**Product:** a child's companion robot for the table: a 7-inch touch tablet in a cat-shaped shell. It does not drive or move.

**Who and why**
- A children's learning brand wants a friendlier home for its stories, spoken lessons and video calls than a flat tablet. Users are aged 3 to 8.
- The brand has it made under contract: 30,000 a year, in changing body colours with white trim.

**Use**
- Keys for power, home, menu, back, voice, volume up and volume down.
- The ears glow when it listens.
- A child can carry it by one or two fingers.
- At most 250 mm wide, 205 mm high, 135 mm deep, and 800 g.
- At least 4 hours of use per charge.

**Must fit**
- The brand's 5 V, 10 W USB-C adapter.
- Headphones with a 3.5 mm plug.

**Safety and abuse**
- EN 71-1: anything a child can grip holds against a 90 N pull.
- Stands on a 10° slope, facing any way.
- A 1.5 N touch anywhere on the picture must not lift its feet.
- Knocked over on the table, it keeps working and its battery stays put.
- The battery is out of a child's reach, but a repairer can change it with an ordinary screwdriver.
- Colours cannot scratch off.

**Environment**
- Dry rooms. Shipped and stored down to −20 °C. No dust may reach the picture.

**Cost**
- At most US$55 ex works. The brand pays for tooling and wants little of it.

**Maker**
- A contract toy and electronics factory with its usual suppliers: metal stamping and die casting, printing and painting, board assembly, plastics and rubber moulding, textiles, foam converting, machining, and catalogue electronics.

The designer's answer:

## What a child does to it

Nothing here is motorised, so the loads come from hands and falls. Four cases size the robot:

- **90 N on the carrying loop, an ear or a key.** At the loop, about 0.14 m above the neck, a backward pull bends the neck with 13 N·m.
- **A 1.5 N touch at the top of the picture,** about 158 mm above the table.
- **Cold.** At −20 °C a plastic shell shrinks more than its glass.
- **Energy.** At an estimated 4 W, 4 hours take 16 Wh.

## Choices that set the layout

| Question | Taken | Rejected | Why it loses |
|---|---|---|---|
| Head and base | One front and one rear shell, each running from crown to floor | Separate head on a base | Four large moulds, and a neck joint for 13 N·m |
| White trim | Separate panels, coloured through | Paint | Scratches off |
| Carrying loop | Soft loop on a stiff core | Hard loop | Hits the table first when the robot falls backward |
| Keys | Seven caps on two sprung trees | Seven loose caps | Seven parts to place, each needing its own guide |
| Computer | Ready Android module on our board | Processor, memory and radio placed singly | Radio layout and approval to pay for over only 30,000 a year |
| Battery | Two 18650 cells, 5 Ah | One cell, 2.5 Ah | 9 Wh lasts 2.3 hours |

The cost aim decides the shells' direction of draw. Both are drawn square to the face, and the openings for keys, window, speaker grille, screw wells and ports run along that line. The USB, headphone and switch bodies therefore stand upright on their board and face backward. Neither shell mould needs a slide.

## Staying on its feet

The face leans back 12° toward a seated child. The 96 g battery lies in the base, its middle about 26 mm above the table. In the dome it would sit 80 mm higher and further back, where the speaker and main board need the room.

I estimate the centre of mass at 86 mm up and 38 mm behind the seam's foot. The front feet stand 52 mm out from the middle and the rear pair at the very heel. The robot then tips at about 22° forward, 26° backward and 21° sideways.

At 700 g the weight holds the front feet down with 6.9 N × 42 mm = 290 N·mm. A push square to the top of the picture has a net lever of 143 mm, so the feet lift at 2.0 N.

## Glass, picture and dust

The touch glass is about 215 mm wide. From 23 to −20 °C its seat closes by 108 mm × 43 K × 81 × 10⁻⁶ = 0.38 mm a side. Shell and glass may scatter by another 0.25 mm, so the gap is 0.7 mm. A 0.5 mm foam tape takes the movement in shear, where a rigid glue would load the glass. It covers all but the ledge's outermost rim, so dust from the cable slot or camera hole cannot creep to the window.

Behind the ledge the display lies on a foam frame. The cold closes the ribs round it by 82.5 mm × 43 K × 81 × 10⁻⁶ = 0.29 mm a side. With the same 0.25 mm of scatter as at the glass that makes 0.54 mm, so the ribs leave 0.6 mm; a snug 0.25 mm would let them squeeze the display. The picture may sit 0.6 mm off centre, but the window is at least 0.9 mm larger on every side. Three channel-shaped straps hold it by its rim, 2 mm clear of its back. Two of them carry the main board. If someone plugs in a lead with 40 N on one post, the strap bends about 1.2 mm (107 mm span, I ≈ 220 mm⁴, ABS), still clear of the panel.

## Parts that get pulled

**Keys.** The caps hang on thin arms, but a flange behind the panel takes the pull. It overlaps the opening's edge by 0.4 mm all round: 90 N over about 13.8 mm² is 6.5 MPa. A press has 0.3 mm of free travel, then 0.5 mm in a 2 N switch. The two lower keys have their own tree, because their flanges lie only about 1 mm from the power key's, which leaves too thin a steel in a shared mould.

**Ears.** Each 3 mm plate sits on two bosses and is trapped in the seam. A 90 N push at its edge, 13 mm out, bends a 45 mm wide root at 17 MPa. LEDs (not drawn) on a small board light it from the root.

**Loop.** Silicone surrounds a glass-filled nylon core, and two screws from inside draw the core into a pocket in the dome. The opening is about 41 × 21 mm.

**Haunches.** Pegs staked from inside hold the back (90 N on one 2.4 mm peg is 20 MPa), and a tab hooks the front. The tab has a section of only 1.3 × 1.8 mm. The whole 90 N would shear it at 38 MPa, more than ABS bears. Bending loads it further, and a stout enough tab has no room between the screw well and the haunch's hem. The front edge is therefore also solvent-welded to the shell, with an ABS cement that fills the 0.1 mm fit. On a band 3 mm wide and 40 mm long, 90 N is 0.75 MPa. If only 10 mm of it takes the pull, that is 3 MPa on average and four times as much, 12 MPa, at the band's rim, where ABS itself bears about 40 MPa.

**Feet.** 90 N on a foot 10 mm across is 1.1 MPa, more than a self-adhesive back reliably bears. Each foot needs a stem that locks through the sole, which isn't in the model yet.

## Materials and processes

| Pieces | Material | Process | What it asks of the shape |
|---|---|---|---|
| Front and rear shells | ABS | Injection moulding | 2.4 mm walls, cored bosses, draft |
| Haunches, key trees | White ABS | Injection moulding | Pegs staked after fitting; hollow caps |
| Straps, battery clamp | ABS | Injection moulding | Thin, even walls; ribs stiffen the straps |
| Ears | Clear PC | Injection moulding | Flat polished faces; one mould for both sides |
| Ring core | PA6-GF30 | Injection moulding | Cored screw holes |
| Ring, microphone boot | Silicone | Rubber moulding | Ring formed round its core |
| Tape, gaskets, battery pad | Foam | Die cutting | Flat outlines |
| Main, key, port and ear boards | FR4 | Etched and machine-placed | Pin holes for location |

At 30,000 a year hard moulds pay for themselves. Bought in are the touch glass, display, Android module, camera, microphone, antenna, 50 mm speaker, battery, switches, connectors, 34 tapping screws and four feet.

## Power and leads

The pack holds 5 Ah × 3.7 V = 18.5 Wh. The module's charger takes at most 1.44 A, or 7.2 W at 5 V, within the adapter's 10 W. The antenna sits in the crown, 8.5 mm above the display's steel back.

Four leads come from the rear shell: battery, ports, headphones and speaker. The last three run in channels under the pack, and all four cross at the sole, so the shells can lie open like a book while plugged together. On the main board only the two ears' plugs, one circuit, are alike.

## Building and opening it

1. Front shell: tape and glass, gasket, camera, antenna, display, straps, microphone, ears and their boards, key trees, then the key and main boards.
2. Rear shell: haunches (cement along the front edge, then the pegs staked), ring, speaker, port board, battery and clamp.
3. Join the plugs, the battery last, and test it open.
4. Close the shells, drive six screws from behind, and stick on the feet.

To change the battery, a repairer removes those six screws, unplugs the pack and undoes the clamp's two.

## Check against the brief

| Target | Verdict |
|---|---|
| 250 × 205 × 135 mm | Met: 224 × 184 × 119 mm, with ring and feet |
| 800 g | Met on an estimate of 700 g; to be weighed |
| 4 hours | 4.6 hours at an estimated 4 W; to be tested |
| Adapter, headphones, seven keys | Met |
| Carried by one or two fingers | Met: 41 × 21 mm opening |
| Glowing ears | LEDs at each root; brightness to be tested |
| 90 N pull | Keys and ears low on paper, to be tested, as are the silicone's grip on its core, the shells' neck, the haunches' staked pegs and the weld at each haunch's front edge, at 12 MPa on paper. Feet missed on paper: they need locking stems, then a test |
| 10° slope | Met: 21° at worst, on the estimated centre of mass |
| 1.5 N touch | Met: 2.0 N at the top of the picture, on the same estimate |
| Knocked over | To be tested; ribs at the pack's ends lead the blow into the side walls |
| Battery access | Behind six cross-head screws, with two more on the clamp; met once the lower screw openings surely clear the heads |
| Colour | Met: coloured through |
| −20 °C | Room met: round the glass 0.63 mm needed, 0.7 mm given; round the display 0.54 mm needed, 0.6 mm given; to be tested are the tape's hold in the cold and the display |
| Dust | Sealed by tape and gasket; to be tested |
| US$55 | Not costed: bought parts, mouldings and assembly must be priced before release; served by moulds without slides, two large shells, key trees and a ready module |

Weak spots, the last two still open:

- A poke harder than 2 N rocks the robot. A deeper base would cure it, at the price of a bulkier cat.
- The lower screw openings leave the screw heads only 0.1 mm a side, and the play of the haunch's pegs can use that up. The openings must grow or the heads shrink before the moulds are cut.
- The module's pad table and regulator ratings must be checked against its data sheet before boards are ordered.

design.py (build123d, millimetres) builds the pieces and their assembly, and ends with product, the parts list, where each made piece names the folder of its shop programs. Its other words: bodies: what moves as one, the first standing still; joins: how the copies of a body hold; joints: a tree, each at 0 in the pose drawn; holds_by: the pair that keeps a setting, or hand, or load; flexible: thin and springy; stops: copies that meet at the end of a range; followers: pushed along until they touch; cables: drawn only; order: each copy with the way it comes from, and how far; show: about six seconds of the product at work; set: formed after fitting; in_place: wound, tied or threaded where it sits; limbs: a latch, tab or flap that bends as part of its piece; yearly: how many are made in a year; spec: the ratings, loads, sizes and flows of such a product. Part 1 of 2:

FILE: design.py
"""Kids companion robot: a 7-inch tablet in a cat-shaped shell."""
import math
from functools import cache
from itertools import accumulate

from build123d import *


# The shells' frame: X across, Y up the face from the display's middle, Z out of the face from the seam. Both shells are drawn along Z.
LEAN = 12
FLOOR_Y = -113.7
WALL = 2.4
DRAFT = 0.6
FIT = 0.1
LEAD_IN = 0.4
CREASE_R = 1.5

# Head: half outlines from the chin to the crown
FACE_Z = 7
SEAM = [(0, -87), (25, -85), (52, -78.5), (79, -63.5), (96.5, -45.5), (108, -22), (112, 3), (110, 22), (103, 42), (92, 58.5), (80, 66), (60, 69.8), (30, 72.6), (0, 73.5)]
BEZEL = [(0, -80.5), (24, -79), (50, -73), (76, -60.5), (94.3, -44), (105.7, -21.7), (110, 3), (108.2, 22), (101, 41.6), (90.4, 57.2), (79.3, 64.2), (59.7, 67), (30, 69), (0, 69.6)]
GLASS = [(0, -73.7), (24, -72.5), (48, -68.4), (71, -59.7), (92, -43), (103.7, -22), (108.3, 3), (106.5, 22.5), (99, 41.5), (89, 55.7), (78.5, 62.3), (59, 64.8), (30, 66.9), (0, 67.6)]
RIM_ANGLES = (0, 15, 30, 45, 60, 75, 86)
# depth behind the seam, half width, top, bottom, share of an ellipse in the section
DOME = [(0, 112, 73.5, -87, 0), (9.5, 109.6, 71.3, -85.7, 0.05), (18.6, 105.7, 68.3, -83, 0.15), (27.2, 100.5, 64.7, -78.9, 0.3), (35.3, 94.2, 60.6, -73.2, 0.45),
        (42.5, 86.9, 56.1, -66.1, 0.6), (48.8, 78.7, 51.2, -57.7, 0.75), (53.9, 69.5, 45.8, -48.2, 0.88), (57.7, 59.5, 40, -38, 0.96), (60.3, 48.9, 34, -27.5, 1),
        (61.9, 37.9, 27.8, -17, 1), (62.7, 26.5, 21.4, -6.5, 1), (63, 15, 15, 3, 1)]

# Base: Y, half width at the seam, depth behind it; and its plan, as shares of these two
BASE = [(-118, 63.5, 84), (-108, 62, 84.6), (-98, 59.3, 84.2), (-88, 55.8, 82), (-78, 52.2, 76.8), (-68, 49, 68.3), (-58, 46, 56.8), (-48, 43, 42)]
PLAN = [(1.003, -0.14), (1, 0), (0.993, 0.14), (0.976, 0.28), (0.943, 0.42), (0.888, 0.56), (0.803, 0.69), (0.68, 0.81), (0.53, 0.9), (0.36, 0.96), (0.18, 0.992), (0, 1)]
SOLE_R = 4
GATE_FLAT = 0.3  # a flat for the gate under the rear shell
PANEL_R, PANEL_Y, PANEL_Z, PANEL_EDGE_R = 125, -82, 3.9, 3.3
LIP_IN, LIP_W, LIP_H, LIP_GAP = 1.3, 1, 1.2, 0.2
FOOT_D, FOOT_H, FEET = 10, 1, [(52, 8), (10, 75.5)]  # across, behind the seam: the rear pair stands at the very heel, against a push on the screen

# Haunches: the front edge as (Y, Z), which runs round the toe into the hem
HAUNCH_T, HAUNCH_EDGE_R, HAUNCH_LIFT = 1.7, 0.9, 5.5
HAUNCH_EDGE = [(-50, -48), (-62.7, -44.6), (-73.6, -37.8), (-80.6, -30.5), (-87.7, -21.2), (-94, -13)]
TOE_Z, TOE_R, TOE_ANGLE = -11.7, 4.4, 48
HAUNCH_BACK_X = 22.5
TAB_X, TAB_Y, TAB_Z, TAB_T, TAB_HOOK, TAB_REACH = 53.4, -96.8, -16, 1.3, 1.8, 3  # hooks the toe behind the shell's wall
EYE, EYE_Z = (5.1, 6), -38  # the oval opening over the screw well, across and high, where it is narrowest
LINER_D, LINER_Z, LINER_TILT = 7, -42.4, (40, -59, 0)  # the opening's floor ends on a slant
LAND_AT, LAND, LAND_ANGLE = (-91.1, -45.9), (8.2, 2.75), 81  # a land in place of the feather edge at the opening's front
PEGS = [(36, -78, -50.5), (25, -66, -51.5)]  # X, Y, Z of the seat
PEG_D, PEG_HOLE, PEG_HEAD_D, PEG_HEAD_H, PEG_SEAT_D = 2.4, 2.6, 4, 1, 5.2

# Tapping screws: diameter, length, head diameter, head height; their pilots and bosses
SMALL, LARGE = (2.2, 6.5, 4.2, 1.8), (2.6, 10, 4.9, 2.2)
SMALL_PILOT, SMALL_BOSS, SMALL_HOLE = 1.75, 4.6, 2.5
LARGE_PILOT, LARGE_BOSS, LARGE_HOLE = 2.05, 5.4, 3
WELLS = [(94.5, 37), (51.8, -91.1)]
WELLS += [(33, 57)]  # beside the ring, so that a driver passes it
WELL_D, WELL_WALL, WELL_Z = 5.5, 1.5, -7
PIN_D, PIN_HOLE, PIN_PROUD = 2, 2.3, 1.2  # pins that locate the boards and the speaker before their screws go in
COLLAR_GAP, COLLAR_T = 0.15, 1.2  # collars that locate straps, key trees and clamp on their bosses

# Face
# The glass's seat closes by 0.38 a side at -20 C, and shell and glass scatter by 0.25 a side; the tape is sheared by 75% at most.
GLASS_T, GLASS_GAP, LEDGE_T = 1, 0.7, 1.6
TAPE_T, TAPE_IN, TAPE_R = 0.5, 1, 20
BED_Z = FACE_Z - GLASS_T - TAPE_T
LEDGE_Z = BED_Z - LEDGE_T
DISPLAY_W, DISPLAY_H, DISPLAY_T, WINDOW_W, WINDOW_H = 165, 100, 3.5, 156, 88  # 7-inch 1024 x 600 panel
WINDOW_Y = 2.5  # the panel's 154.2 x 85.9 active area has a border of 4.5 above and 9.6 below
GASKET_T, DISPLAY_GAP, RIB_T, RIB_H = 1, 0.6, 1.2, 3  # the ribs close on the display by 0.29 a side at -20 C, and both scatter by 0.25 a side
GASKET_OUT, GASKET_IN = (DISPLAY_W, DISPLAY_H, 1), (WINDOW_W + 1, WINDOW_H + 1, 1)
FOAM_LEFT = 0.7  # the share of its thickness that foam keeps when it is fitted
DISPLAY_Z = LEDGE_Z - GASKET_T * FOAM_LEFT - DISPLAY_T
DISPLAY_SOCKET_X = -44
STRAP_X, STRAP_Y, STRAP_W, STRAP_T, STRAP_GAP = (-56, -14, 56), 53.3, 11, 2, 2
STRAP_Z = DISPLAY_Z - STRAP_GAP
STRAP_RIB_H, STRAP_RIB_T, STRAP_ROOT_R, STRAP_RAMP, STRAP_LAP = 6, 1.5, 1, 8, 2.5  # 40 N on a post bends a strap by about 1 mm, half of its gap to the panel
POST_Y, POST_H, POST_PIN_Y = 33, 8.5, 27.5
MIC_Y, MIC_HOLE = -79, 1.2
MIC_D, MIC_T, BOOT_D, BOOT_H, BOOT_BORE, BOOT_MOUTH = 4, 2, 6, 2.6, 3.75, 2.8
CAMERA_Y, CAMERA_W, CAMERA_T, CAMERA_LENS, CAMERA_HOLE = 60, 8, 4, 4, 4.4
TOUCH_Y, TOUCH_SLOT = -58, (12, 3)
ANTENNA_AT, ANTENNA = (51, 61.5), (30, 6, 0.3)

# Ears
EAR_T, EAR_EDGE_R = 3, 0.5
EAR = [(65.6, 69.2), (73, 70.6), (81, 71.7), (88.5, 72.3), (94, 72.2), (97.6, 70.8), (99.6, 67.5), (101.1, 62), (102.4, 53), (103, 42.5)]
EAR_ROOT = [(89, 42.5), (86.5, 47.5), (87.6, 53), (78.5, 58.5), (74.5, 54.8), (69.5, 54.8), (65.6, 59)]
EAR_PINS = [(72, 59), (91, 47.5)]
EAR_Z = -EAR_T / 2 - FIT
EAR_BOARD, EAR_BOARD_Y, EAR_BOARD_PIN = (30, 12.4, 1), -3, (12.5, -6.6)
EAR_PADS = [(-1.5, 0.8), (1.5, 0.8)]  # the lead's joints lie beyond the display's corner, over 5 mm of air
EAR_PITCH = math.dist(*EAR_PINS)

# Ring
RING_Y, RING_Z, RING_TILT, RING_A, RING_B, RING_D = 64, -60.8, 35, 25.4, 15.2, 9.6
STEM_Y, STEM_W, STEM_H, STEM_Z, STEM_FLOOR = 48, 22, 8.4, -36, 2
CORE_PITCH, CORE_L, CORE_PILOT, CORE_HEAD_D, CORE_HEAD_T, CORE_BRIDGE = 11, 12.5, 2.2, 6.4, 2, 3

# Keys: each hangs on a spring arm of a key tree, over its switch
KEY_Y, KEY_PROUD, KEY_EDGE_R, KEY_GAP = -94.8, 1.7, 1, 0.25
BROW_Y, BROW_IN, BROW_R, BROW_DEPTH = -88, 0.8, 1.5, 0.2  # the shallow mark over each oval key
OVALS = {"outer": (11.2, 9), "inner": (13, 10.2)}
# the cluster's three leaves: tip, crest, other tip, and the corner that the inner flank rounds off, about the key's own middle
LEAVES = {"top": [(-9, -0.9), (0, 4), (9, -0.9), (0, -5.2)], "petal": [(4.8, 6.3), (3, -1.8), (-3.5, -7.4), (-3.8, 2.2)]}
LEAF_TIP_R, LEAF_FLANK_R = 1.5, {"top": 6, "petal": 8}
KEY_AT = {"outer": (37.6, KEY_Y), "inner": (19.4, KEY_Y), "top": (0, -91), "petal": (4.9, -100.4)}
KEYS = {"volume up": ("outer", -1), "voice": ("inner", -1), "power": ("top", 1), "home": ("petal", -1), "menu": ("petal", 1), "back": ("inner", 1), "volume down": ("outer", 1)}
KEY_SEAT_Z, KEY_SEAT_TILT, KEY_WALL, KEY_FLANGE, KEY_FLANGE_T, KEY_STEM, KEY_STEM_Z = 2.5, 6, 1.2, 0.65, 1, (1.15, 3.4), -1.1
KEY_ROOT_R = 0.5  # inside the caps
TACT_BODY, TACT_H, TACT_D, TACT_STROKE = (6.2, 6.5, 2.6), 5.1, 2.5, 0.5  # Omron B3SL-1022P
KEY_FREE = 0.3  # from stem to plunger: with all scatter one way (0.5) a switch is still 0.1 short of its earliest make
KEY_TRAVEL = KEY_FREE + TACT_STROKE
KEY_BOARD, KEY_BOARD_Y = (89, 42, 1.6), -86.5
KEY_BOARD_Z = KEY_STEM_Z - KEY_FREE - TACT_H
KEY_SCREW_X, KEY_SCREW_Y, KEY_PIN = 28.5, (-70, -104), (36, -68.5)
KEY_SCREWS = [(KEY_SCREW_X, y) for y in KEY_SCREW_Y]
KEY_SOCKET = (-36, -75)
SPINE_Y, SPINE_W, SPINE_T, ARM_W, POWER_ARM_X = -74, 3.5, 2, 3, 5.5  # the power key has two half arms, astride the microphone
TIE_Y, TIE_W, PETAL_ROOT_X, PETAL_SLIT, PETAL_STEM_TURN = -109.9, 1.3, 24.5, 1.3, 60

# Main board, on the posts of two straps, with its parts to the rear
MAIN_BOARD, BOARD_R = (90, 80, 1.2), 2
MAIN_X, MAIN_PITCH, MAIN_Z = (STRAP_X[1] + STRAP_X[2]) / 2, STRAP_X[2] - STRAP_X[1], STRAP_Z - STRAP_T - POST_H
MODULE = (40.5, 40.5, 2.8)  # Quectel SC20-W, the Wi-Fi version without a modem, in the middle of the board
# ways, pitch, width, height: Molex PicoBlade 53047, JST PH and JST XH upright headers. Only the two ears, which are one circuit, have the same plug
HEADERS = {"small 2": (2, 1.25, 3.2, 4.2), "small 3": (3, 1.25, 3.2, 4.2), "small 4": (4, 1.25, 3.2, 4.2), "small 5": (5, 1.25, 3.2, 4.2),
           "large 2": (2, 2, 4.5, 6), "large 6": (6, 2, 4.5, 6), "power 3": (3, 2.5, 5.75, 7)}
HEADER_ENDS, HEADER_AMPS = {1.25: 3, 2: 3.9, 2.5: 4.9}, {1.25: 1, 2: 2, 2.5: 3}  # length beyond the end pins, and current a contact, by pitch
HEADER_WALL, HEADER_FLOOR, PLUG_PROUD, PLUG_GRIP = 0.5, 1.2, 1.5, 0.04
MAIN_HEADERS = {"battery": ("power 3", -25.5, -35), "ports": ("large 6", -11.5, -35.5), "microphone": ("small 3", 15.5, -35.5), "keys": ("small 4", 25, -35.5),
                "speaker": ("large 2", -39.5, -16), "left ear": ("small 2", -25, 35.5), "right ear": ("small 2", 3, 35.5), "headphones": ("small 5", 1.5, -27.5)}
# ways, x, y, the way that the mouth faces: Hirose FH12 flat cable sockets
FLEXES = {"display": (30, 41, 0, 90), "touch": (6, 5, -36, 0), "camera": (16, MAIN_X, 36, 180)}
TOUCH_X = MAIN_X - FLEXES["touch"][1]
FLEX_PITCH, FLEX_T, FLEX_SOCKET_D, FLEX_SOCKET_H, FLEX_GRIP, FLEX_BEND_R = 0.5, 0.3, 5.6, 2, 3.5, 3
COAX_AT, COAX_H = (14, 26.5), 2.4  # U.FL

# Speaker, facing the grille in the dome
SPEAKER_Y, SPEAKER_Z, SPEAKER_D, SPEAKER_W, SPEAKER_PITCH, SPEAKER_FLANGE, SPEAKER_DEPTH, MAGNET_D = 6, -51, 50, 52, 42, 0.8, 19, 32
BAFFLE_T, SPEAKER_SEAL_T, SEAL_OUT, SEAL_IN, GRILLE_D, GRILLE_PITCH, GRILLE_RINGS = 1.6, 1.5, 51, 44, 2, 4.6, 4
SPEAKER_PIN_OFF, FORK_AT, FORK_W, FORK_SLOT = 13, (12, -44, -43), 7, (1.9, 4)  # the fork holds its lead

# Port strip, low on the back
PORT_Y, PORT_Z, PORT_W, PORT_H, PORT_WALL = -83.5, -72, 43, 12, 1.8
PORT_BOARD, PORT_BOARD_Y, PORT_BOARD_Z, PORT_BOARD_CORNER, PORT_SCREW_X, PORT_SOCKET_Y = (58, 21, 1.6), -85.5, -63, 5, 25, -92.5
USB, JACK_X, JACK, SLIDE_X, SLIDE, KNOB, SLIDE_TRAVEL = (8.9, 3.2, 9), -14, (8, 8, 7, 5.6, 3.6), 14, (8.6, 4.3, 4.7), (2, 2, 10), 2  # USB-C, 3.5 mm jack
PORT_PIN_Y, JACK_SOCKET_X = -90, -14
JACK_TIP_HOLE = 3.2  # the 14 mm plug's tip reaches into the board

# Battery: two 18650 cells in a sleeve, low in the base
PACK, PACK_Y, PACK_Z = (68, 37, 19), -82, -28
CRADLE_X, CRADLE_T, CRADLE_TOP, PACK_GAP, PAD = 31, 1.4, -58, 0.4, (64, 13, 3)
CLAMP_Y, CLAMP_Z, CLAMP_W, CLAMP_T, CLAMP_SCREW_X, CLAMP_END = -85, -38, 14, 2.1, 41.2, 45.4
CLAMP_SPLAY = 3.5  # of the legs, beside which the mould's halves shut on each other
STOP_Y, STOP_RISE, STOP_RAMP, CLAMP_COLLAR_H = (-72.5, -94), 3, 1.5, 1.5  # ribs that lead a knock from the pack's ends into the side walls

# The rear shell's leads run in channels under the pack and cross to the front shell at the sole, about which the shells open like a book
CHANNEL_X, CHANNEL_Z = (6.5, 21), -20
LANES = {"headphones": JACK_SOCKET_X, "ports": 0, "battery": 11, "speaker": 17}
LANE_Y, LANE_Z, SLACK_Z, SLACK_R = -102.7, -11.3, -34, 6

FAR = 100
STANDING, HANGING = (Align.CENTER, Align.CENTER, Align.MIN), (Align.CENTER, Align.CENTER, Align.MAX)
SIN, COS, TAN = (f(math.radians(LEAN)) for f in (math.sin, math.cos, math.tan))


def both(points):
    """The points and their mirror images across the middle."""
    return [(side * p[0], *p[1:]) for p in points for side in (1, -1)]


def level(z):
    return Plane.XY.offset(z)


def floor(height=0):
    up = Vector(0, COS, SIN)
    return Plane(Vector(0, FLOOR_Y, 0) + up * height, x_dir=(1, 0, 0), z_dir=up)


def key_seat(rise=0, y=0):
    """The sloping inside of the key panel, on which the keys' flanges bear."""
    tilt = math.radians(KEY_SEAT_TILT)
    return Plane((0, KEY_Y - y, KEY_SEAT_Z + rise), x_dir=(1, 0, 0), z_dir=(0, math.sin(tilt), math.cos(tilt)))


def post(x, y, d, tip, root):
    """A drafted round boss or pin, d across at its tip."""
    grow = abs(root - tip) * math.tan(math.radians(DRAFT))
    return Solid.make_cone(d / 2, d / 2 + grow, abs(root - tip), Plane((x, y, tip), z_dir=(0, 0, root - tip)))


def bore(x, y, d, z0, z1):
    return Solid.make_cylinder(d / 2, abs(z1 - z0), Plane((x, y, min(z0, z1))))


def pilot(x, y, d, start, end):
    """The cored hole for a tapping screw, d across at half its depth, with its lead-in."""
    depth, way = abs(end - start), Plane((x, y, start), z_dir=(0, 0, end - start))
    grow = depth / 2 * math.tan(math.radians(DRAFT))
    return Solid.make_cone(d / 2 + grow, d / 2 - grow, depth, way) + Solid.make_cone(d / 2 + 0.4, d / 2, 0.5, way)


def pin(x, y, face, root):
    """A locating pin that rises from root through a part whose far side is at face, with a pointed tip."""
    way = math.copysign(1, face - root)
    shoulder = face + way * (PIN_PROUD - 2 * LEAD_IN)
    return post(x, y, PIN_D, shoulder, root) + Solid.make_cone(PIN_D / 2, PIN_D / 2 - LEAD_IN, 2 * LEAD_IN, Plane((x, y, shoulder), z_dir=(0, 0, way)))


def mouth(x, y, d, z, way):
    """The lead-in of a bore that opens at z and runs along Z in that way."""
    return Solid.make_cone(d / 2 + LEAD_IN + FIT, d / 2 - FIT, LEAD_IN + 2 * FIT, Plane((x, y, z - way * FIT), z_dir=(0, 0, way)))


def rib(x, y, width, height, top):
    """A drafted rib of the rear shell, from its top back into the wall."""
    with BuildPart() as blade:
        with BuildSketch(Plane((x, y, top), x_dir=(1, 0, 0), z_dir=(0, 0, -1))):
            Rectangle(width, height)
        extrude(amount=FAR + top, taper=-DRAFT)
    return blade.part


# ---------------------------------------------------------------- the skin

def whole(half):
    return half + [(-x, y) for x, y in half[-2:0:-1]]


KNOTS = [0, *accumulate(math.dist(a, b) for a, b in zip(whole(SEAM), whole(SEAM)[1:] + SEAM[:1]))]


def loop(half, z=0):
    return Wire([Edge.make_spline([Vector(x, y, z) for x, y in whole(half)], periodic=True, parameters=KNOTS)])


def inset(half, by):
    curve = loop(half).edge()
    ways = [curve.tangent_at(Vector(x, y, 0)) for x, y in half]
    return [(x - by * way.Y if x else 0, y + by * way.X) for (x, y), way in zip(half, ways)]


def dome_section(half, top, bottom, share):
    _, wide, high, low, _ = DOME[0]
    units = [(x / wide, (2 * y - high - low) / (high - low)) for x, y in SEAM]
    pulls = [1 - share + share / math.hypot(u, v) for u, v in units]
    return [(u * k * half, (top + bottom) / 2 + v * k * (top - bottom) / 2) for (u, v), k in zip(units, pulls)]


@cache
def dome(wall=0):
    """The back of the head, or the room that lies one wall inside it."""
    sections = []
    for i, (depth, *row) in enumerate(DOME):
        a, b = DOME[max(i - 1, 0)], DOME[min(i + 1, len(DOME) - 1)]
        slope = math.atan2((a[1] - b[1]) / 2 + (a[2] - b[2] - a[3] + b[3]) / 4, b[0] - a[0])
        sections.append(loop(inset(dome_section(*row), wall * math.cos(slope)), wall * math.sin(slope) - depth))
    return Solid.make_loft(sections)


@cache
def rim(wall=0, height=FACE_Z):
    """The front of the head: a quarter ellipse from the seam to the flat round the glass."""
    foot, crest, last = inset(SEAM, wall), inset(BEZEL, wall / 2), math.radians(RIM_ANGLES[-1])
    sections = []
    for angle in map(math.radians, RIM_ANGLES):
        k = (1 - math.cos(angle) + angle / 20) / (1 - math.cos(last) + last / 20)
        sections.append(loop([(x + (u - x) * k, y + (v - y) * k) for (x, y), (u, v) in zip(foot, crest)], height * math.sin(angle) / math.sin(last)))
    return Solid.make_loft(sections)


def base_rows(grow):
    rows = []
    for i, (y, half, depth) in enumerate(BASE):
        a, b = BASE[max(i - 1, 0)], BASE[min(i + 1, len(BASE) - 1)]
        rows.append((y, half + grow * math.hypot(1, (b[1] - a[1]) / (b[0] - a[0])), depth + grow * math.hypot(1, (b[2] - a[2]) / (b[0] - a[0]))))
    return rows


@cache
def rump(grow=0):
    """The back of the base, before the floor cuts it."""
    sections = []
    for y, half, depth in base_rows(grow):
        points = [Vector(u * half, y, -v * depth) for u, v in PLAN + [(-u, v) for u, v in PLAN[-2::-1]]]
        sections.append(Wire([Edge.make_spline(points, parameters=list(range(len(points)))), Edge.make_line(points[-1], points[0])]))
    return Solid.make_loft(sections)


def apron_outline(wall=0, z=0):
    """The base as it is cut by the seam."""
    side = Edge.make_spline([Vector(half, y, 0) for y, half, _ in base_rows(-wall)[:-2]])
    with BuildSketch(level(z)) as outline:
        with BuildLine():
            add([side, side.mirror(Plane.YZ)])
            for end in (side @ 0, side @ 1):
                Line(end, (-end.X, end.Y))
        make_face()
        split(bisect_by=Plane((0, FLOOR_Y + wall / COS, 0), z_dir=(0, 1, 0)))
        fillet(outline.vertices().group_by(Axis.Y)[0], SOLE_R - wall)
    return outline.sketch.face()


def seam_outline(wall):
    with BuildSketch() as outline:
        add(Face(loop(inset(SEAM, wall))))
        add(apron_outline(wall))
    return outline.sketch.face()


def apron(wall=0):
    """The front of the base, before the key panel cuts it."""
    return Solid.make_loft([apron_outline(wall).outer_wire(), apron_outline(wall + 0.2, FACE_Z + 3).outer_wire()])


def panel_hollow(rise=0, y=0):
    """What lies before the concave key panel."""
    return Solid.make_cylinder(PANEL_R - rise, 2 * FAR, Plane((-FAR, PANEL_Y - y, PANEL_Z + PANEL_R), x_dir=(0, 0, 1), z_dir=(1, 0, 0)))


def crease(solid, head):
    """The edges where the base runs into the head."""
    skin = max(head.faces(), key=lambda f: f.geom_type != GeomType.PLANE)
    return [e for e in solid.edges() if abs((e @ 0.5).Z) > 0.1 and (e @ 0.5).Y < BASE[-1][0] and abs((e @ 0.5).X) > 1 and skin.distance_to(e @ 0.5) < 0.01 and abs((e @ 0.5).Z) != FACE_Z]


@cache
def front_skin():
    with BuildPart() as skin:
        add(apron())
        add(panel_hollow(), mode=Mode.SUBTRACT)
        panel = max(skin.faces().filter_by(GeomType.CYLINDER), key=lambda f: f.area)
        fillet(panel.edges().sort_by(Axis.Y)[:-1], PANEL_EDGE_R)
        add(rim())
        fillet([e for e in crease(skin.part, rim()) if (e @ 0.5).Z < FACE_Z - 1], CREASE_R)
    return skin.part


@cache
def front_room(wall=WALL, ceiling=LEDGE_Z, rise=0):
    with BuildPart() as room:
        add(apron(wall))
        split(bisect_by=key_seat(rise), keep=Keep.BOTTOM)
        add(rim(wall, ceiling))
    return room.part


@cache
def rear_body(wall=0):
    """Dome and base as one: the skin, or the room inside it."""
    with BuildPart() as body:
        add(rump(-wall))
        split(bisect_by=floor(wall))
        sole = body.faces().filter_by(floor()).sort_by(SortBy.AREA)[-1]
        fillet(sole.edges().sort_by(SortBy.LENGTH)[-1], SOLE_R - wall)
        split(bisect_by=Plane.XY, keep=Keep.BOTTOM)
        add(dome(wall))
        if not wall:
            fillet(crease(body.part, dome()), CREASE_R)
    return body.part


def ear_notches(gap=FIT):
    """Where the ears pass through the seam."""
    left, low = EAR[0][0] - gap, EAR[-1][1] - gap
    with BuildPart() as notches:
        with BuildSketch():
            Polygon((left, 59), (86, 56), (89, low), (115, low), (115, 80), (left, 80), align=None)
        extrude(amount=EAR_T / 2 + gap, both=True)
        mirror(about=Plane.YZ)
    return notches.part


def key_outline(kind, grow=0, side=1):
    with BuildSketch() as outline:
        if kind in OVALS:
            Ellipse(OVALS[kind][0] / 2 + grow, OVALS[kind][1] / 2 + grow)
        else:
            tip, crest, other, heel = [(side * x, y) for x, y in LEAVES[kind]]
            with BuildLine():
                ThreePointArc(tip, crest, other)
                Polyline(other, heel, tip)
            make_face()
            if grow:
                offset(amount=grow, kind=Kind.INTERSECTION)
            fillet(outline.vertices().sort_by_distance(heel)[1:], max(LEAF_TIP_R + grow, KEY_EDGE_R))
            fillet(outline.vertices().sort_by_distance(heel)[0], LEAF_FLANK_R[kind] + grow)
    return outline.sketch.face()


def key_at(name):
    kind, side = KEYS[name]
    return side * KEY_AT[kind][0], KEY_AT[kind][1]


def switch_turn(name):
    return 90 if KEYS[name][0] == "petal" else 0


def pocket(y, width, height, tip, root):
    """A drafted slot-shaped pocket or tub on the middle line, width x height at its tip."""
    with BuildPart() as shape:
        with BuildSketch(Plane((0, y, tip), x_dir=(1, 0, 0), z_dir=(0, 0, root - tip))):
            SlotOverall(width, height)
        extrude(amount=abs(root - tip), taper=-1)
    return shape.part


def ring_pocket(grow=0):
    return pocket(STEM_Y, STEM_W + 2 * (FIT + grow), STEM_H + 2 * (FIT + grow), STEM_Z + grow, -FAR)


def port_pocket(grow=0):
    return pocket(PORT_Y, PORT_W + 2 * grow, PORT_H + 2 * grow, PORT_Z + grow, -FAR)


def wells(grow=0, floor_t=WALL):
    return [post(x, y, WELL_D + 2 * grow, WELL_Z - floor_t, -FAR) for x, y in both(WELLS)]


def liner(grow=0):
    """The plug on the left haunch's inside that lines the mouth of the screw well, or its seat in the shell."""
    with BuildPart() as plug:
        add(post(*WELLS[1], LINER_D + 2 * grow, TAB_Z, -FAR))
        split(bisect_by=Plane((*WELLS[1], LINER_Z)).rotated(LINER_TILT).offset(grow), keep=Keep.BOTTOM)
    return plug.part


def tab_rib(front, grow=0):
    """The rib under the left haunch's toe, or its slot in the shell."""
    with BuildPart() as tab:
        with BuildSketch(level(front)):
            with Locations((TAB_X - grow, TAB_Y)):
                Rectangle(10, TAB_T + 2 * grow, align=(Align.MIN, Align.CENTER))
        extrude(amount=-FAR / 2, taper=-DRAFT)
    return tab.part


def tab_slots():
    slot = tab_rib(TAB_Z + 2 * FIT, 2 * FIT)
    return [slot, slot.mirror(Plane.YZ)]


# ---------------------------------------------------------------- moulded pieces

def frame(y, width, height):
    """Ribs on the ledge that locate a module."""
    with BuildPart() as ribs:
        with BuildSketch(Plane((0, y, LEDGE_Z))):
            RectangleRounded(width + 2 * RIB_T, height + 2 * RIB_T, RIB_T)
            Rectangle(width, height, mode=Mode.SUBTRACT)
        extrude(amount=-RIB_H)
        chamfer(ribs.faces().sort_by(Axis.Z)[0].inner_wires()[0].edges(), LEAD_IN)
    return ribs.part


def brows():
    with BuildPart() as marks:
        with BuildSketch():
            for kind, (width, _) in OVALS.items():
                with Locations(*both([(KEY_AT[kind][0], BROW_Y)])):
                    RectangleRounded(width - 2 * BROW_IN, BROW_Y - KEY_Y + BROW_R, BROW_R, align=(Align.CENTER, Align.MAX))
        extrude(amount=FACE_Z)
        add(panel_hollow(-BROW_DEPTH), mode=Mode.INTERSECT)
    return marks.part


@cache
def make_front_shell():
    straps = [(x, side * STRAP_Y) for x in STRAP_X for side in (1, -1)]
    root = LEDGE_Z + 0.5
    with BuildPart() as room:
        add(front_room())
        add([frame(0, DISPLAY_W + 2 * DISPLAY_GAP, DISPLAY_H + 2 * DISPLAY_GAP), frame(CAMERA_Y, CAMERA_W + 2 * FIT, CAMERA_W + 2 * FIT)], mode=Mode.SUBTRACT)
        add(bore(0, MIC_Y, BOOT_D + 2 * RIB_T, LEDGE_Z - BOOT_H, root), mode=Mode.SUBTRACT)
    with BuildPart() as shell:
        add(front_skin())
        add(room.part, mode=Mode.SUBTRACT)
        # rebate for the rear shell's lip, notches for the ears
        with BuildSketch():
            add(seam_outline(LIP_IN - LIP_GAP))
            add(seam_outline(WALL + 3 * FIT), mode=Mode.SUBTRACT)
        extrude(amount=LIP_H + LIP_GAP, mode=Mode.SUBTRACT)
        add(ear_notches(), mode=Mode.SUBTRACT)
        # seat of the glass, window, and the openings that the glass covers
        extrude(Face(loop(GLASS, BED_Z)), amount=2 * GLASS_T, dir=(0, 0, 1), mode=Mode.SUBTRACT)
        with BuildSketch(level(LEDGE_Z - 1)):
            with Locations((0, WINDOW_Y)):
                RectangleRounded(WINDOW_W, WINDOW_H, 1)
            with Locations((0, CAMERA_Y)):
                Circle(CAMERA_HOLE / 2)
            with Locations((TOUCH_X, TOUCH_Y)):
                SlotOverall(*TOUCH_SLOT)
        extrude(amount=FACE_Z, mode=Mode.SUBTRACT)
        add([bore(0, MIC_Y, BOOT_D - 0.08, LEDGE_Z - BOOT_H, LEDGE_Z), bore(0, MIC_Y, MIC_HOLE, 0, FACE_Z + 1)], mode=Mode.SUBTRACT)
        add(mouth(0, MIC_Y, BOOT_D - 0.08, LEDGE_Z - BOOT_H, 1), mode=Mode.SUBTRACT)
        with Locations((0, MIC_Y, LEDGE_Z)):
            Cone(BOOT_MOUTH / 2, MIC_HOLE / 2, FACE_Z - LEDGE_Z - 0.6, align=STANDING, mode=Mode.SUBTRACT)
        with BuildSketch():
            for name, (kind, side) in KEYS.items():
                with Locations(key_at(name)):
                    add(key_outline(kind, KEY_GAP, side))
        extrude(amount=FACE_Z + 2, mode=Mode.SUBTRACT)
        add(brows(), mode=Mode.SUBTRACT)
        # screw bosses, each cored down to the wall
        bosses = [(x, y, SMALL_BOSS, SMALL_PILOT, STRAP_Z, LEDGE_Z) for x, y in straps]
        bosses += [(x, y, SMALL_BOSS, SMALL_PILOT, EAR_Z, LEDGE_Z + 0.6) for x, y in both(EAR_PINS)]
        bosses += [(x, y, SMALL_BOSS, SMALL_PILOT, KEY_BOARD_Z, boss_foot(y)) for x, y in both(KEY_SCREWS)]
        bosses += [(x, y, LARGE_BOSS, LARGE_PILOT, WELL_Z, boss_foot(y)) for x, y in both(WELLS)]
        add([post(x, y, d, tip, end + 0.5) for x, y, d, _, tip, end in bosses])
        add([bore(x, y, SMALL_BOSS + 1.4, -EAR_Z, root) for x, y in both(EAR_PINS)])
        add([pilot(x, y, d, tip, end - 0.1) for x, y, _, d, tip, end in bosses], mode=Mode.SUBTRACT)
        # pins for the key board and the ear boards
        add([pin(x, y, KEY_BACK, root) for x, y in both([KEY_PIN])])
        ear_pins = [(ear_board_place(side) * Pos(*at)).position for side in (1, -1) for at in EAR_PIN_HOLES]
        add([pin(at.X, at.Y, at.Z, root) for at in ear_pins])
    return shell.part


def seat_z(y):
    return KEY_SEAT_Z + (KEY_Y - y) * math.tan(math.radians(KEY_SEAT_TILT))


def boss_foot(y):
    """The inside of the front shell: the ledge in the head, the key panel in the base."""
    return LEDGE_Z if y > MIC_Y else seat_z(y)


def speaker_screws():
    return [(x * SPEAKER_PITCH / 2, SPEAKER_Y + y * SPEAKER_PITCH / 2) for x in (1, -1) for y in (1, -1)]


def speaker_pins():
    out = (SPEAKER_W + PIN_HOLE) / 2
    return both([(out, SPEAKER_Y + SPEAKER_PIN_OFF)]) + [(-SPEAKER_PIN_OFF, SPEAKER_Y + side * out) for side in (1, -1)]


def cradle():
    """At each end of the pack: a saddle, two end stops, a tie to the clamp's boss, and the walls of the leads' channels."""
    end, back, top, wall = PACK[0] / 2 + PACK_GAP, PACK_Z - PACK[2] / 2 - PACK_GAP, PACK_Z + STOP_RISE, WELLS[1][0]
    under = PACK_Y - PACK[1] / 2 - PACK_GAP
    with BuildPart() as saddle:
        add(rib(CRADLE_X, (FLOOR_Y + CRADLE_TOP) / 2, CRADLE_T, CRADLE_TOP - FLOOR_Y, PACK_Z))
        with BuildSketch(Plane.YZ.offset(CRADLE_X)):
            with Locations((PACK_Y, PACK_Z + PACK_GAP)):
                SlotOverall(PACK[1] + 2 * PACK_GAP, PACK[2] + 2 * PACK_GAP)
        extrude(amount=2 * CRADLE_T, both=True, mode=Mode.SUBTRACT)
    with BuildPart() as ribs:
        add([rib((CRADLE_X + wall) / 2, y, wall - CRADLE_X, CRADLE_T, top) for y in STOP_Y])
        with BuildSketch(Plane.XZ):
            Polygon((0, back), (end - 1.5 * FIT, back), (end, top - STOP_RAMP), (end + STOP_RAMP, top), (0, top), align=None)
        extrude(amount=FAR, mode=Mode.SUBTRACT)
        add(saddle.part)
        add(rib((CRADLE_X + CLAMP_SCREW_X) / 2, CLAMP_Y, CLAMP_SCREW_X - CRADLE_X, CRADLE_T, CLAMP_Z - CLAMP_COLLAR_H - 1))
        add([rib(x, (FLOOR_Y + under) / 2, CRADLE_T, under - FLOOR_Y, CHANNEL_Z) for x in CHANNEL_X])
        mirror(about=Plane.YZ)
    return ribs.part


def wire_fork():
    x, y, top = FORK_AT
    half, floor_z = FORK_SLOT[0] / 2, top - FORK_SLOT[1]
    with BuildPart() as fork:
        add(rib(x, y, FORK_W, CRADLE_T, top))
        with BuildSketch(Plane.XZ.offset(-y)):
            with Locations((x, 0)):
                Polygon((half, floor_z), (half, top - 1), (half + 1, top), (-half - 1, top), (-half, top - 1), (-half, floor_z), align=None)
        extrude(amount=CRADLE_T, both=True, mode=Mode.SUBTRACT)
    return fork.part


def lip():
    """Aligns the shells; its outer edge is bevelled to lead in."""
    steps = ((LIP_IN, 0), (LIP_IN, LIP_H - LEAD_IN), (LIP_IN + LEAD_IN, LIP_H))
    with BuildPart() as band:
        loft([Pos(0, 0, z) * seam_outline(by) for by, z in steps], ruled=True)
        extrude(seam_outline(LIP_IN + LIP_W), amount=2 * LIP_H, both=True, mode=Mode.SUBTRACT)
    return band.part


@cache
def make_rear_shell():
    bosses = [(x, y, SPEAKER_Z, 6.6) for x, y in speaker_screws()]
    bosses += [(x, y, PORT_BOARD_Z, 6.5) for x, y in both([(PORT_SCREW_X, PORT_Y)])]
    bosses += [(x, y, CLAMP_Z, 13.5) for x, y in both([(CLAMP_SCREW_X, CLAMP_Y)])]
    with BuildPart() as room:
        add(rear_body(WALL))
        add(wells(WELL_WALL, 0), mode=Mode.SUBTRACT)
        add([ring_pocket(STEM_FLOOR), port_pocket(PORT_WALL)], mode=Mode.SUBTRACT)
        add([post(x, y, SMALL_BOSS, tip, -FAR) for x, y, tip, _ in bosses], mode=Mode.SUBTRACT)
        add([post(x, y, PEG_SEAT_D, z, -FAR) for x, y, z in both(PEGS)], mode=Mode.SUBTRACT)
        add([cradle(), wire_fork()], mode=Mode.SUBTRACT)
        add([pin(x, y, SPEAKER_Z + SPEAKER_FLANGE + 1, -FAR) for x, y in speaker_pins()], mode=Mode.SUBTRACT)
        add([pin(x, y, PORT_FRONT, -FAR) for x, y in both([(PORT_SCREW_X, PORT_PIN_Y)])], mode=Mode.SUBTRACT)
        # baffle round the grille
        with BuildSketch(Plane.YZ.shift_origin((0, SPEAKER_Y, SPEAKER_Z - SPEAKER_SEAL_T * FOAM_LEFT))):
            with Locations(((SEAL_OUT + SEAL_IN) / 4, 0)):
                Trapezoid(BAFFLE_T + 0.4, 15, 90 - 0.75, align=(Align.CENTER, Align.MAX))
        revolve(axis=Axis((0, SPEAKER_Y, 0), (0, 0, 1)), mode=Mode.SUBTRACT)
    with BuildPart() as shell:
        add(rear_body())
        split(bisect_by=Plane((0, FLOOR_Y + GATE_FLAT, 0), z_dir=(0, 1, 0)))
        add(room.part, mode=Mode.SUBTRACT)
        add(lip())
        add(ear_notches(), mode=Mode.SUBTRACT)
        add([*wells(), *tab_slots(), ring_pocket(), port_pocket()], mode=Mode.SUBTRACT)
        # seats of the haunches' liners, and room beside the wall for the front shell's lower bosses
        add([liner(FIT), liner(FIT).mirror(Plane.YZ)], mode=Mode.SUBTRACT)
        add([post(x, y, LARGE_BOSS + 2 * COLLAR_GAP, WELL_Z, 2 * LIP_H) for x, y in both([WELLS[1]])], mode=Mode.SUBTRACT)
        add([bore(x, y, LARGE_HOLE, WELL_Z + 1, WELL_Z - WALL - 1) for x, y in both(WELLS)], mode=Mode.SUBTRACT)
        add([bore(x, y, LARGE_HOLE, STEM_Z - 1, STEM_Z + STEM_FLOOR + 1) for x, y in both([(CORE_PITCH / 2, STEM_Y)])], mode=Mode.SUBTRACT)
        add([post(x, y, PEG_HOLE, z + 1, -FAR) for x, y, z in both(PEGS)], mode=Mode.SUBTRACT)
        add([pilot(x, y, SMALL_PILOT, tip, tip - depth) for x, y, tip, depth in bosses], mode=Mode.SUBTRACT)
        # speaker grille
        with BuildSketch(Plane((0, SPEAKER_Y, SPEAKER_Z))):
            Circle(GRILLE_D / 2)
            for ring in range(1, GRILLE_RINGS + 1):
                with PolarLocations(ring * GRILLE_PITCH, 6 * ring):
                    Circle(GRILLE_D / 2)
        extrude(amount=-FAR / 4, mode=Mode.SUBTRACT)
        # openings of the port strip
        with BuildSketch(Plane((0, PORT_Y, PORT_Z - 1))):
            SlotOverall(USB[0] + 0.6, USB[1] + 0.6)
            with Locations((JACK_X, 0)):
                Circle(JACK[3] / 2 + 0.3)
            with Locations((SLIDE_X, 0)):
                RectangleRounded(KNOB[0] + SLIDE_TRAVEL + 1, KNOB[1] + 0.8, 0.4)
        extrude(amount=PORT_WALL + 2, mode=Mode.SUBTRACT)
    return shell.part


def on_hem(z, above=0):
    return FLOOR_Y + (HAUNCH_LIFT + above) / COS - z * TAN, z


def on_toe(angle, inward=0):
    """A point of the toe's arc, at that angle from its top toward the front."""
    return Vector(on_hem(TOE_Z, TOE_R)) + Vector(TOE_R - inward, 0).rotate(Axis.Z, angle)


def haunch_profile():
    """The haunch as seen from the side, drawn out across the base."""
    with BuildPart() as profile:
        with BuildSketch(Plane.YZ.offset(HAUNCH_BACK_X)):
            with BuildLine():
                lead = Vector(HAUNCH_EDGE[1]) - Vector(HAUNCH_EDGE[0])
                Spline(*HAUNCH_EDGE, on_toe(TOE_ANGLE), tangents=[lead, Vector(0, 1).rotate(Axis.Z, TOE_ANGLE)])
                ThreePointArc(on_toe(TOE_ANGLE), on_toe(90), on_toe(180 + LEAN))
                Polyline(on_toe(180 + LEAN), on_hem(-FAR), (HAUNCH_EDGE[0][0], -FAR), HAUNCH_EDGE[0])
            make_face()
        extrude(amount=FAR)
    return profile.part


@cache
def haunch_panel():
    with BuildPart() as panel:
        add(rump(HAUNCH_T))
        add(haunch_profile(), mode=Mode.INTERSECT)
        show_face = panel.faces().filter_by(GeomType.BSPLINE).sort_by(SortBy.AREA)[-1]
        fillet([e for e in show_face.edges() if HAUNCH_BACK_X + 5 < (e @ 0.5).X], HAUNCH_EDGE_R)
        add(rump(FIT), mode=Mode.SUBTRACT)
        add(dome(-0.8), mode=Mode.SUBTRACT)
    return panel.part


def haunch(staked):
    """The left panel with its tab and pegs: as moulded, or with the pegs' ends staked over."""
    end_d, end_h = (PEG_HEAD_D, PEG_HEAD_H) if staked else (PEG_D, PEG_HEAD_H * (PEG_HEAD_D / PEG_D) ** 2)
    with BuildPart() as pegs:
        add(tab_rib(TAB_Z + TAB_REACH))
        with Locations((TAB_X + TAB_HOOK, TAB_Y, TAB_Z)):
            Box(FAR, FAR, FAR, align=(Align.MIN, Align.CENTER, Align.MIN), mode=Mode.SUBTRACT)
        add([liner(), *[post(x, y, PEG_D, z, -FAR) for x, y, z in PEGS]])
        add(rump(HAUNCH_T / 2), mode=Mode.INTERSECT)
    with BuildPart() as panel:
        add([haunch_panel(), pegs.part])
        for z in (TAB_Z, -FAR):
            grow = (EYE_Z - z) * math.tan(math.radians(DRAFT))
            with BuildSketch(Plane((*WELLS[1], z))):
                Ellipse(EYE[0] / 2 + grow, EYE[1] / 2 + grow)
        loft(mode=Mode.SUBTRACT)
        with BuildSketch(Plane.YZ.offset(WELLS[1][0])):
            with Locations(LAND_AT):
                Ellipse(*LAND, rotation=LAND_ANGLE)
        extrude(amount=WELL_D, mode=Mode.SUBTRACT)
        add([bore(x, y, end_d, z, z + end_h) for x, y, z in PEGS])
    return panel.part


@cache
def make_left_haunch():
    return haunch(staked=True)


def make_right_haunch():
    with BuildPart() as panel:
        mirror(make_left_haunch(), about=Plane.YZ)
    return panel.part


def make_ear():
    with BuildPart() as ear:
        with BuildSketch() as outline:
            with BuildLine():
                Spline(*EAR)
                Polyline(EAR[-1], *EAR_ROOT, EAR[0])
            make_face()
            fillet([outline.vertices().sort_by_distance(corner)[0] for corner in EAR_ROOT], 1.5)
        extrude(amount=EAR_T / 2, both=True)
        fillet([e for e in ear.edges().filter_by(GeomType.BSPLINE) if e.length > 20], EAR_EDGE_R)
        with Locations(*EAR_PINS):
            Hole(SMALL_BOSS / 2 + 1.5 * FIT)
    return ear.part


def ring_plane():
    tilt = math.radians(RING_TILT)
    return Plane((0, RING_Y - STEM_Y, RING_Z - STEM_Z), x_dir=(1, 0, 0), z_dir=(0, math.sin(tilt), math.cos(tilt)))


def core_outside():
    with BuildPart() as core:
        add([post(x, 0, LARGE_BOSS, 0, CORE_HEAD_T - CORE_L) for x in (CORE_PITCH / 2, -CORE_PITCH / 2)])
        with BuildSketch(level(-CORE_L)):
            with GridLocations(CORE_PITCH, 0, 2, 1):
                Circle(CORE_HEAD_D / 2)
            Rectangle(CORE_PITCH, CORE_BRIDGE)
        extrude(amount=CORE_HEAD_T)
    return core.part


def core_pilots():
    return [pilot(side * CORE_PITCH / 2, 0, CORE_PILOT, 0, CORE_HEAD_T - CORE_L) for side in (1, -1)]


def make_ring_core():
    """Two posts for the ring's screws; the silicone loops round the bridge between their heads."""
    with BuildPart() as core:
        add(core_outside())
        add(core_pilots(), mode=Mode.SUBTRACT)
    return core.part


def ring_stem():
    """Fills its pocket up to the dome's skin, under the ring."""
    with BuildPart() as stem:
        with BuildSketch():
            SlotOverall(STEM_W, STEM_H)
        extrude(amount=-FAR / 4, taper=-1)
        add(Pos(0, -STEM_Y, -STEM_Z) * dome(-3 * FIT), mode=Mode.INTERSECT)
    return stem.part


@cache
def make_ring():
    plane = ring_plane()
    with BuildPart() as ring:
        for start in (0, 180):
            with BuildLine(plane) as path:
                EllipticalCenterArc((0, 0), RING_A, RING_B, start_angle=start, arc_size=180)
            with BuildSketch(Plane(path.line @ 0, x_dir=plane.z_dir, z_dir=path.line % 0)):
                Circle(RING_D / 2)
            sweep(path=path.line)
        add(Pos(0, -STEM_Y, -STEM_Z) * dome(-FIT), mode=Mode.SUBTRACT)
        add(ring_stem())
        add(core_outside(), mode=Mode.SUBTRACT)
    return ring.part


def key_cap(name):
    """The cap of that key, from the panel's inside outward, and the room that hollows it on both sides of its stem's rib."""
    (kind, side), (x, y), top = KEYS[name], key_at(name), FACE_Z + 4

    def drafted(grow, draft):
        return Solid.make_loft([key_outline(kind, grow, side).outer_wire(), Pos(0, 0, top) * key_outline(kind, grow - draft, side).outer_wire()])
    with BuildPart() as hollow:
        add(Pos(0, 0, -1) * drafted(-KEY_WALL, 0.15))
        add(panel_hollow(KEY_PROUD - KEY_WALL, y), mode=Mode.SUBTRACT)
        add(key_stem(name, FAR, top), mode=Mode.SUBTRACT)
        fillet([edge for edge in hollow.edges() if (edge @ 0.5).Z > 0], KEY_ROOT_R)
    with BuildPart() as cap:
        add(drafted(0.04, 0.2))
        add(panel_hollow(KEY_PROUD, y), mode=Mode.SUBTRACT)
        fillet(cap.faces().sort_by(Axis.Z)[-1].edges(), KEY_EDGE_R)
        split(bisect_by=key_seat(0, y))
    return Pos(x, y) * cap.part, Pos(x, y) * hollow.part


def key_stem(name, length, top):
    """The drafted blade that presses the switch, and runs on inside the cap as its rib."""
    kind, side = KEYS[name]
    with BuildPart() as blade:
        with BuildSketch(level(KEY_STEM_Z)):
            Rectangle(KEY_STEM[0], length, rotation=side * PETAL_STEM_TURN * (kind == "petal"))
        extrude(amount=top - KEY_STEM_Z, taper=-DRAFT)
    return blade.part


def on_seat(outline, thickness):
    """A plate of that outline that lies against the inside of the key panel."""
    with BuildPart() as plate:
        extrude(outline, amount=FACE_Z, both=True)
        split(bisect_by=key_seat(), keep=Keep.BOTTOM)
        split(bisect_by=key_seat(-thickness))
    return plate.part


def flanges(names):
    return [Pos(*key_at(name)) * key_outline(KEYS[name][0], KEY_FLANGE, KEYS[name][1]) for name in names]


def key_tree(names, web, bar, boss_y):
    """Hollow caps with their flanges and stems on a springy web, and a stiff bar with two sleeves that the key board traps on its bosses."""
    caps, hollows = zip(*map(key_cap, names))
    back, foot, wide = KEY_BOARD_Z + FIT, boss_foot(boss_y), SMALL_BOSS + 2 * COLLAR_GAP
    with BuildPart() as sleeves:
        for x, y in both([(KEY_SCREW_X, boss_y)]):
            add(post(x, y, wide + 2 * COLLAR_T, back, foot + 1))
        split(bisect_by=key_seat(), keep=Keep.BOTTOM)
        if foot > seat_z(boss_y):
            add([post(x, y, wide + 2 * COLLAR_T - FIT, foot, seat_z(y) - 1) for x, y in both([(KEY_SCREW_X, boss_y)])])
    with BuildPart() as tree:
        add([on_seat(web, KEY_FLANGE_T), on_seat(bar, SPINE_T), sleeves.part, *caps])
        add(hollows, mode=Mode.SUBTRACT)
        add([Pos(*key_at(name)) * key_stem(name, KEY_STEM[1], seat_z(key_at(name)[1])) for name in names])
        for x, y in both([(KEY_SCREW_X, boss_y)]):
            add([post(x, y, wide, back, foot + 1), mouth(x, y, wide + 2 * FIT, foot - LEAD_IN, -1), post(x, y, wide + 4 * FIT + 2 * LEAD_IN, foot - LEAD_IN + FIT, foot + 1)], mode=Mode.SUBTRACT)
    return tree.part


PETALS = [name for name, (kind, _) in KEYS.items() if kind == "petal"]
UPPER_KEYS = [name for name in KEYS if name not in PETALS]

@cache
def make_key_tree():
    """The four oval keys and the power key hang from a spine behind the chin."""
    arms = both([(KEY_AT[kind][0], KEY_Y, ARM_W) for kind in OVALS] + [(POWER_ARM_X, KEY_AT["top"][1], ARM_W / 2)])
    with BuildSketch() as web:
        add(flanges(UPPER_KEYS))
        for x, y, width in arms:
            with Locations((x, y)):
                Rectangle(width, SPINE_Y - y + SPINE_W / 2, align=(Align.CENTER, Align.MIN))
    with BuildSketch() as spine:
        with Locations((0, SPINE_Y)):
            RectangleRounded(2 * (KEY_AT["outer"][0] + ARM_W), SPINE_W, 1, align=(Align.CENTER, Align.MIN))
    return key_tree(UPPER_KEYS, web.sketch, spine.sketch, KEY_SCREW_Y[0])


@cache
def make_petal_tree():
    """The home and menu keys reach in from the lower bosses. Their flanges lie too near the power key's to share its mould."""
    y, inner = KEY_SCREW_Y[1], KEY_AT["petal"][0] - 1
    with BuildSketch() as web:
        add(flanges(PETALS))
        with Locations(*both([((KEY_SCREW_X + inner) / 2, y)])):
            Rectangle(KEY_SCREW_X - inner, ARM_W)
        Rectangle(PETAL_SLIT, 3 * FAR, mode=Mode.SUBTRACT)
    with BuildSketch() as tie:
        with Locations((0, TIE_Y)):
            Rectangle(2 * KEY_SCREW_X + ARM_W, TIE_W)
        with Locations(*both([(KEY_SCREW_X, (TIE_Y + y) / 2)])):
            Rectangle(ARM_W, y - TIE_Y)
    return key_tree(PETALS, web.sketch, tie.sketch, y)


def make_strap():
    """A channel that bridges the display from boss to boss, and touches only its rim, with the collars. Its posts carry the main board."""
    wide, inner = SMALL_BOSS + 2 * COLLAR_GAP, DISPLAY_H / 2 - STRAP_LAP + COLLAR_T
    long, top = STRAP_Y + wide / 2 - inner, -STRAP_T - STRAP_RIB_H
    root, lean = STRAP_W / 2 - STRAP_RIB_T, STRAP_RIB_H * math.tan(math.radians(DRAFT))
    with BuildPart() as ribs:
        with BuildSketch(Plane.XZ) as channel:
            half = [(root, -STRAP_T), (root + lean, top), (STRAP_W / 2 - lean, top), (STRAP_W / 2, -STRAP_T), (STRAP_W / 2, 0)]
            Polygon(*half, *[(-x, z) for x, z in half[::-1]], align=None)
            fillet(channel.vertices().sort_by_distance((0, -STRAP_T))[:2], STRAP_ROOT_R)
        extrude(amount=STRAP_Y, both=True)
        with BuildSketch(level(top)):
            with GridLocations(0, 2 * POST_Y, 1, 2):
                Rectangle(STRAP_W - STRAP_RIB_T, RIB_T)
        extrude(amount=STRAP_RIB_H, taper=-DRAFT)
        with BuildSketch(Plane.YZ):
            Polygon(*whole([(0, top), (STRAP_Y - STRAP_RAMP, top), (STRAP_Y - FIT, -STRAP_T - 1), (STRAP_Y - FIT, 0), (0, 0)]), align=None)
        extrude(amount=STRAP_W, both=True, mode=Mode.INTERSECT)
    with BuildPart() as strap:
        with BuildSketch():
            SlotCenterToCenter(2 * STRAP_Y, STRAP_W, rotation=90)
        extrude(amount=-STRAP_T)
        with BuildSketch():
            with GridLocations(0, 2 * inner + long, 1, 2):
                RectangleRounded(wide + 2 * COLLAR_T, long + 2 * COLLAR_T, 1 + COLLAR_T)
                RectangleRounded(wide, long, 1, mode=Mode.SUBTRACT)
        extrude(amount=STRAP_GAP)
        chamfer([edge for face in strap.faces().group_by(Axis.Z)[-1] for edge in face.inner_wires()[0].edges()], LEAD_IN)
        add(ribs.part)
        for side in (1, -1):
            add([post(0, side * POST_Y, SMALL_BOSS, -STRAP_T - POST_H, -STRAP_T), pin(0, side * POST_PIN_Y, MAIN_TOP - STRAP_Z, -STRAP_T)])
            add(pilot(0, side * POST_Y, SMALL_PILOT, -STRAP_T - POST_H, -STRAP_T + 0.4), mode=Mode.SUBTRACT)
        with GridLocations(0, 2 * STRAP_Y, 1, 2):
            Hole(SMALL_HOLE / 2)
    return strap.part


def clamp_hat(grow):
    """What lies under the battery clamp, grown by a given thickness."""
    rise, half = PACK_Z + PACK[2] / 2 + PAD[2] * FOAM_LEFT - CLAMP_Z, PACK[0] / 2 + 2 * PACK_GAP
    foot = half + rise * math.tan(math.radians(CLAMP_SPLAY))
    with BuildPart() as under:
        with BuildSketch(Plane.XZ) as hat:
            Polygon((-FAR, -FAR), (FAR, -FAR), (FAR, grow), (foot + grow, grow), (half + grow, rise + grow),
                    (-half - grow, rise + grow), (-foot - grow, grow), (-FAR, grow), align=None)
            fillet(hat.vertices().group_by(Axis.Y)[-1], 0.6 + grow)
        extrude(amount=FAR, both=True)
    return under.part


def make_battery_clamp():
    with BuildPart() as clamp:
        with BuildSketch():
            RectangleRounded(2 * CLAMP_END, CLAMP_W, 3)
        extrude(amount=-CLAMP_Z, taper=DRAFT)
        add(clamp_hat(CLAMP_T), mode=Mode.INTERSECT)
        add(clamp_hat(0), mode=Mode.SUBTRACT)
        wide = SMALL_BOSS + 2 * COLLAR_GAP
        for x in (CLAMP_SCREW_X, -CLAMP_SCREW_X):
            add(bore(x, 0, wide + 2 * COLLAR_T, -CLAMP_COLLAR_H, 0))
            add([bore(x, 0, wide, -CLAMP_COLLAR_H, 0), mouth(x, 0, wide, -CLAMP_COLLAR_H, 1)], mode=Mode.SUBTRACT)
        with GridLocations(2 * CLAMP_SCREW_X, 0, 2, 1):
            Hole(SMALL_HOLE / 2)
    return clamp.part


def make_microphone_boot():
    with BuildPart() as boot:
        Cylinder(BOOT_D / 2, BOOT_H, align=STANDING)
        Cylinder(BOOT_BORE / 2, MIC_T, align=STANDING, mode=Mode.SUBTRACT)
        add(mouth(0, 0, BOOT_BORE, 0, 1), mode=Mode.SUBTRACT)
        Hole(BOOT_MOUTH / 2)
    return boot.part


# ---------------------------------------------------------------- die-cut foam

def tape_corners():
    return whole(inset(GLASS, TAPE_IN))


def make_glass_tape():
    """Covers the whole ledge, so that no dust gets from the cable slot or the camera's hole to the window."""
    with BuildPart() as tape:
        with BuildSketch() as sheet:
            Polygon(*tape_corners(), align=None)
            fillet(sheet.vertices(), TAPE_R)
            with Locations((0, WINDOW_Y)):
                RectangleRounded(*GASKET_IN, mode=Mode.SUBTRACT)
            with Locations((0, CAMERA_Y)):
                Circle(CAMERA_HOLE / 2, mode=Mode.SUBTRACT)
            with Locations((TOUCH_X, TOUCH_Y)):
                SlotOverall(*TOUCH_SLOT, mode=Mode.SUBTRACT)
        extrude(amount=TAPE_T)
    return tape.part


def make_display_gasket():
    with BuildPart() as gasket:
        with BuildSketch():
            RectangleRounded(*GASKET_OUT)
            with Locations((0, WINDOW_Y)):
                RectangleRounded(*GASKET_IN, mode=Mode.SUBTRACT)
        extrude(amount=GASKET_T)
    return gasket.part


def make_speaker_gasket():
    with BuildPart() as gasket:
        with BuildSketch():
            Circle(SEAL_OUT / 2)
            Circle(SEAL_IN / 2, mode=Mode.SUBTRACT)
        extrude(amount=SPEAKER_SEAL_T)
    return gasket.part


def make_battery_pad():
    with BuildPart() as pad:
        with BuildSketch():
            RectangleRounded(*PAD[:2], 1)
        extrude(amount=PAD[2])
    return pad.part


# ---------------------------------------------------------------- circuit boards

MAIN_HOLES = [(x * MAIN_PITCH / 2, y * POST_Y) for x in (1, -1) for y in (1, -1)]
KEY_HOLES = [(x, y - KEY_BOARD_Y) for x, y in both(KEY_SCREWS)]
PORT_HOLES = both([(PORT_SCREW_X, PORT_Y - PORT_BOARD_Y)])
EAR_HOLES = both([(EAR_PITCH / 2, -EAR_BOARD_Y)])
EAR_PIN_HOLES = both([(EAR_BOARD_PIN[0], EAR_BOARD_PIN[1] - EAR_BOARD_Y)])


def board(size, holes, pins, corner=0):
    with BuildPart() as plate:
        with BuildSketch() as outline:
            Rectangle(*size[:2])
            if corner:
                chamfer(outline.vertices().group_by(Axis.Y)[-1], corner)
            fillet(outline.vertices(), BOARD_R)
            with Locations(*holes):
                Circle(SMALL_HOLE / 2, mode=Mode.SUBTRACT)
            with Locations(*pins):
                Circle(PIN_HOLE / 2, mode=Mode.SUBTRACT)
        extrude(amount=size[2])
    return plate.part


def make_main_board():
    return board(MAIN_BOARD, MAIN_HOLES, both([(MAIN_PITCH / 2, side * POST_PIN_Y) for side in (1, -1)]))


def make_key_board():
    return board(KEY_BOARD, KEY_HOLES, both([(KEY_PIN[0], KEY_PIN[1] - KEY_BOARD_Y)]))


def make_port_board():
    with BuildPart() as plate:
        add(board(PORT_BOARD, PORT_HOLES, both([(PORT_SCREW_X, PORT_PIN_Y - PORT_BOARD_Y)]), PORT_BOARD_CORNER))
        with Locations((-JACK_X, PORT_Y - PORT_BOARD_Y)):
            Hole(JACK_TIP_HOLE / 2)
    return plate.part


def make_ear_board():
    return board(EAR_BOARD, EAR_HOLES, EAR_PIN_HOLES)


# ---------------------------------------------------------------- bought parts

def make_touch_glass():
    with BuildPart() as glass:
        extrude(Face(loop(inset(GLASS, GLASS_GAP))), amount=GLASS_T, dir=(0, 0, 1))
    return glass.part


def flex_width(ways):
    return (ways + 1) * FLEX_PITCH


def make_flex_socket(ways):
    """Its mouth faces -y."""
    with BuildPart() as socket:
        Box(flex_width(ways) + 3.6, FLEX_SOCKET_D, FLEX_SOCKET_H, align=STANDING)
        with Locations((0, (FLEX_GRIP - FLEX_SOCKET_D) / 2, FLEX_SOCKET_H / 2)):
            Box(flex_width(ways), FLEX_GRIP, FLEX_T - 0.04, mode=Mode.SUBTRACT)  # with the latch shut
    return socket.part


def make_display():
    with BuildPart() as display:
        Box(DISPLAY_W, DISPLAY_H, DISPLAY_T, align=STANDING)
        with Locations(Location((DISPLAY_SOCKET_X, 0, 0), (0, 180, -90))):
            add(make_flex_socket(FLEXES["display"][0]))
    return display.part
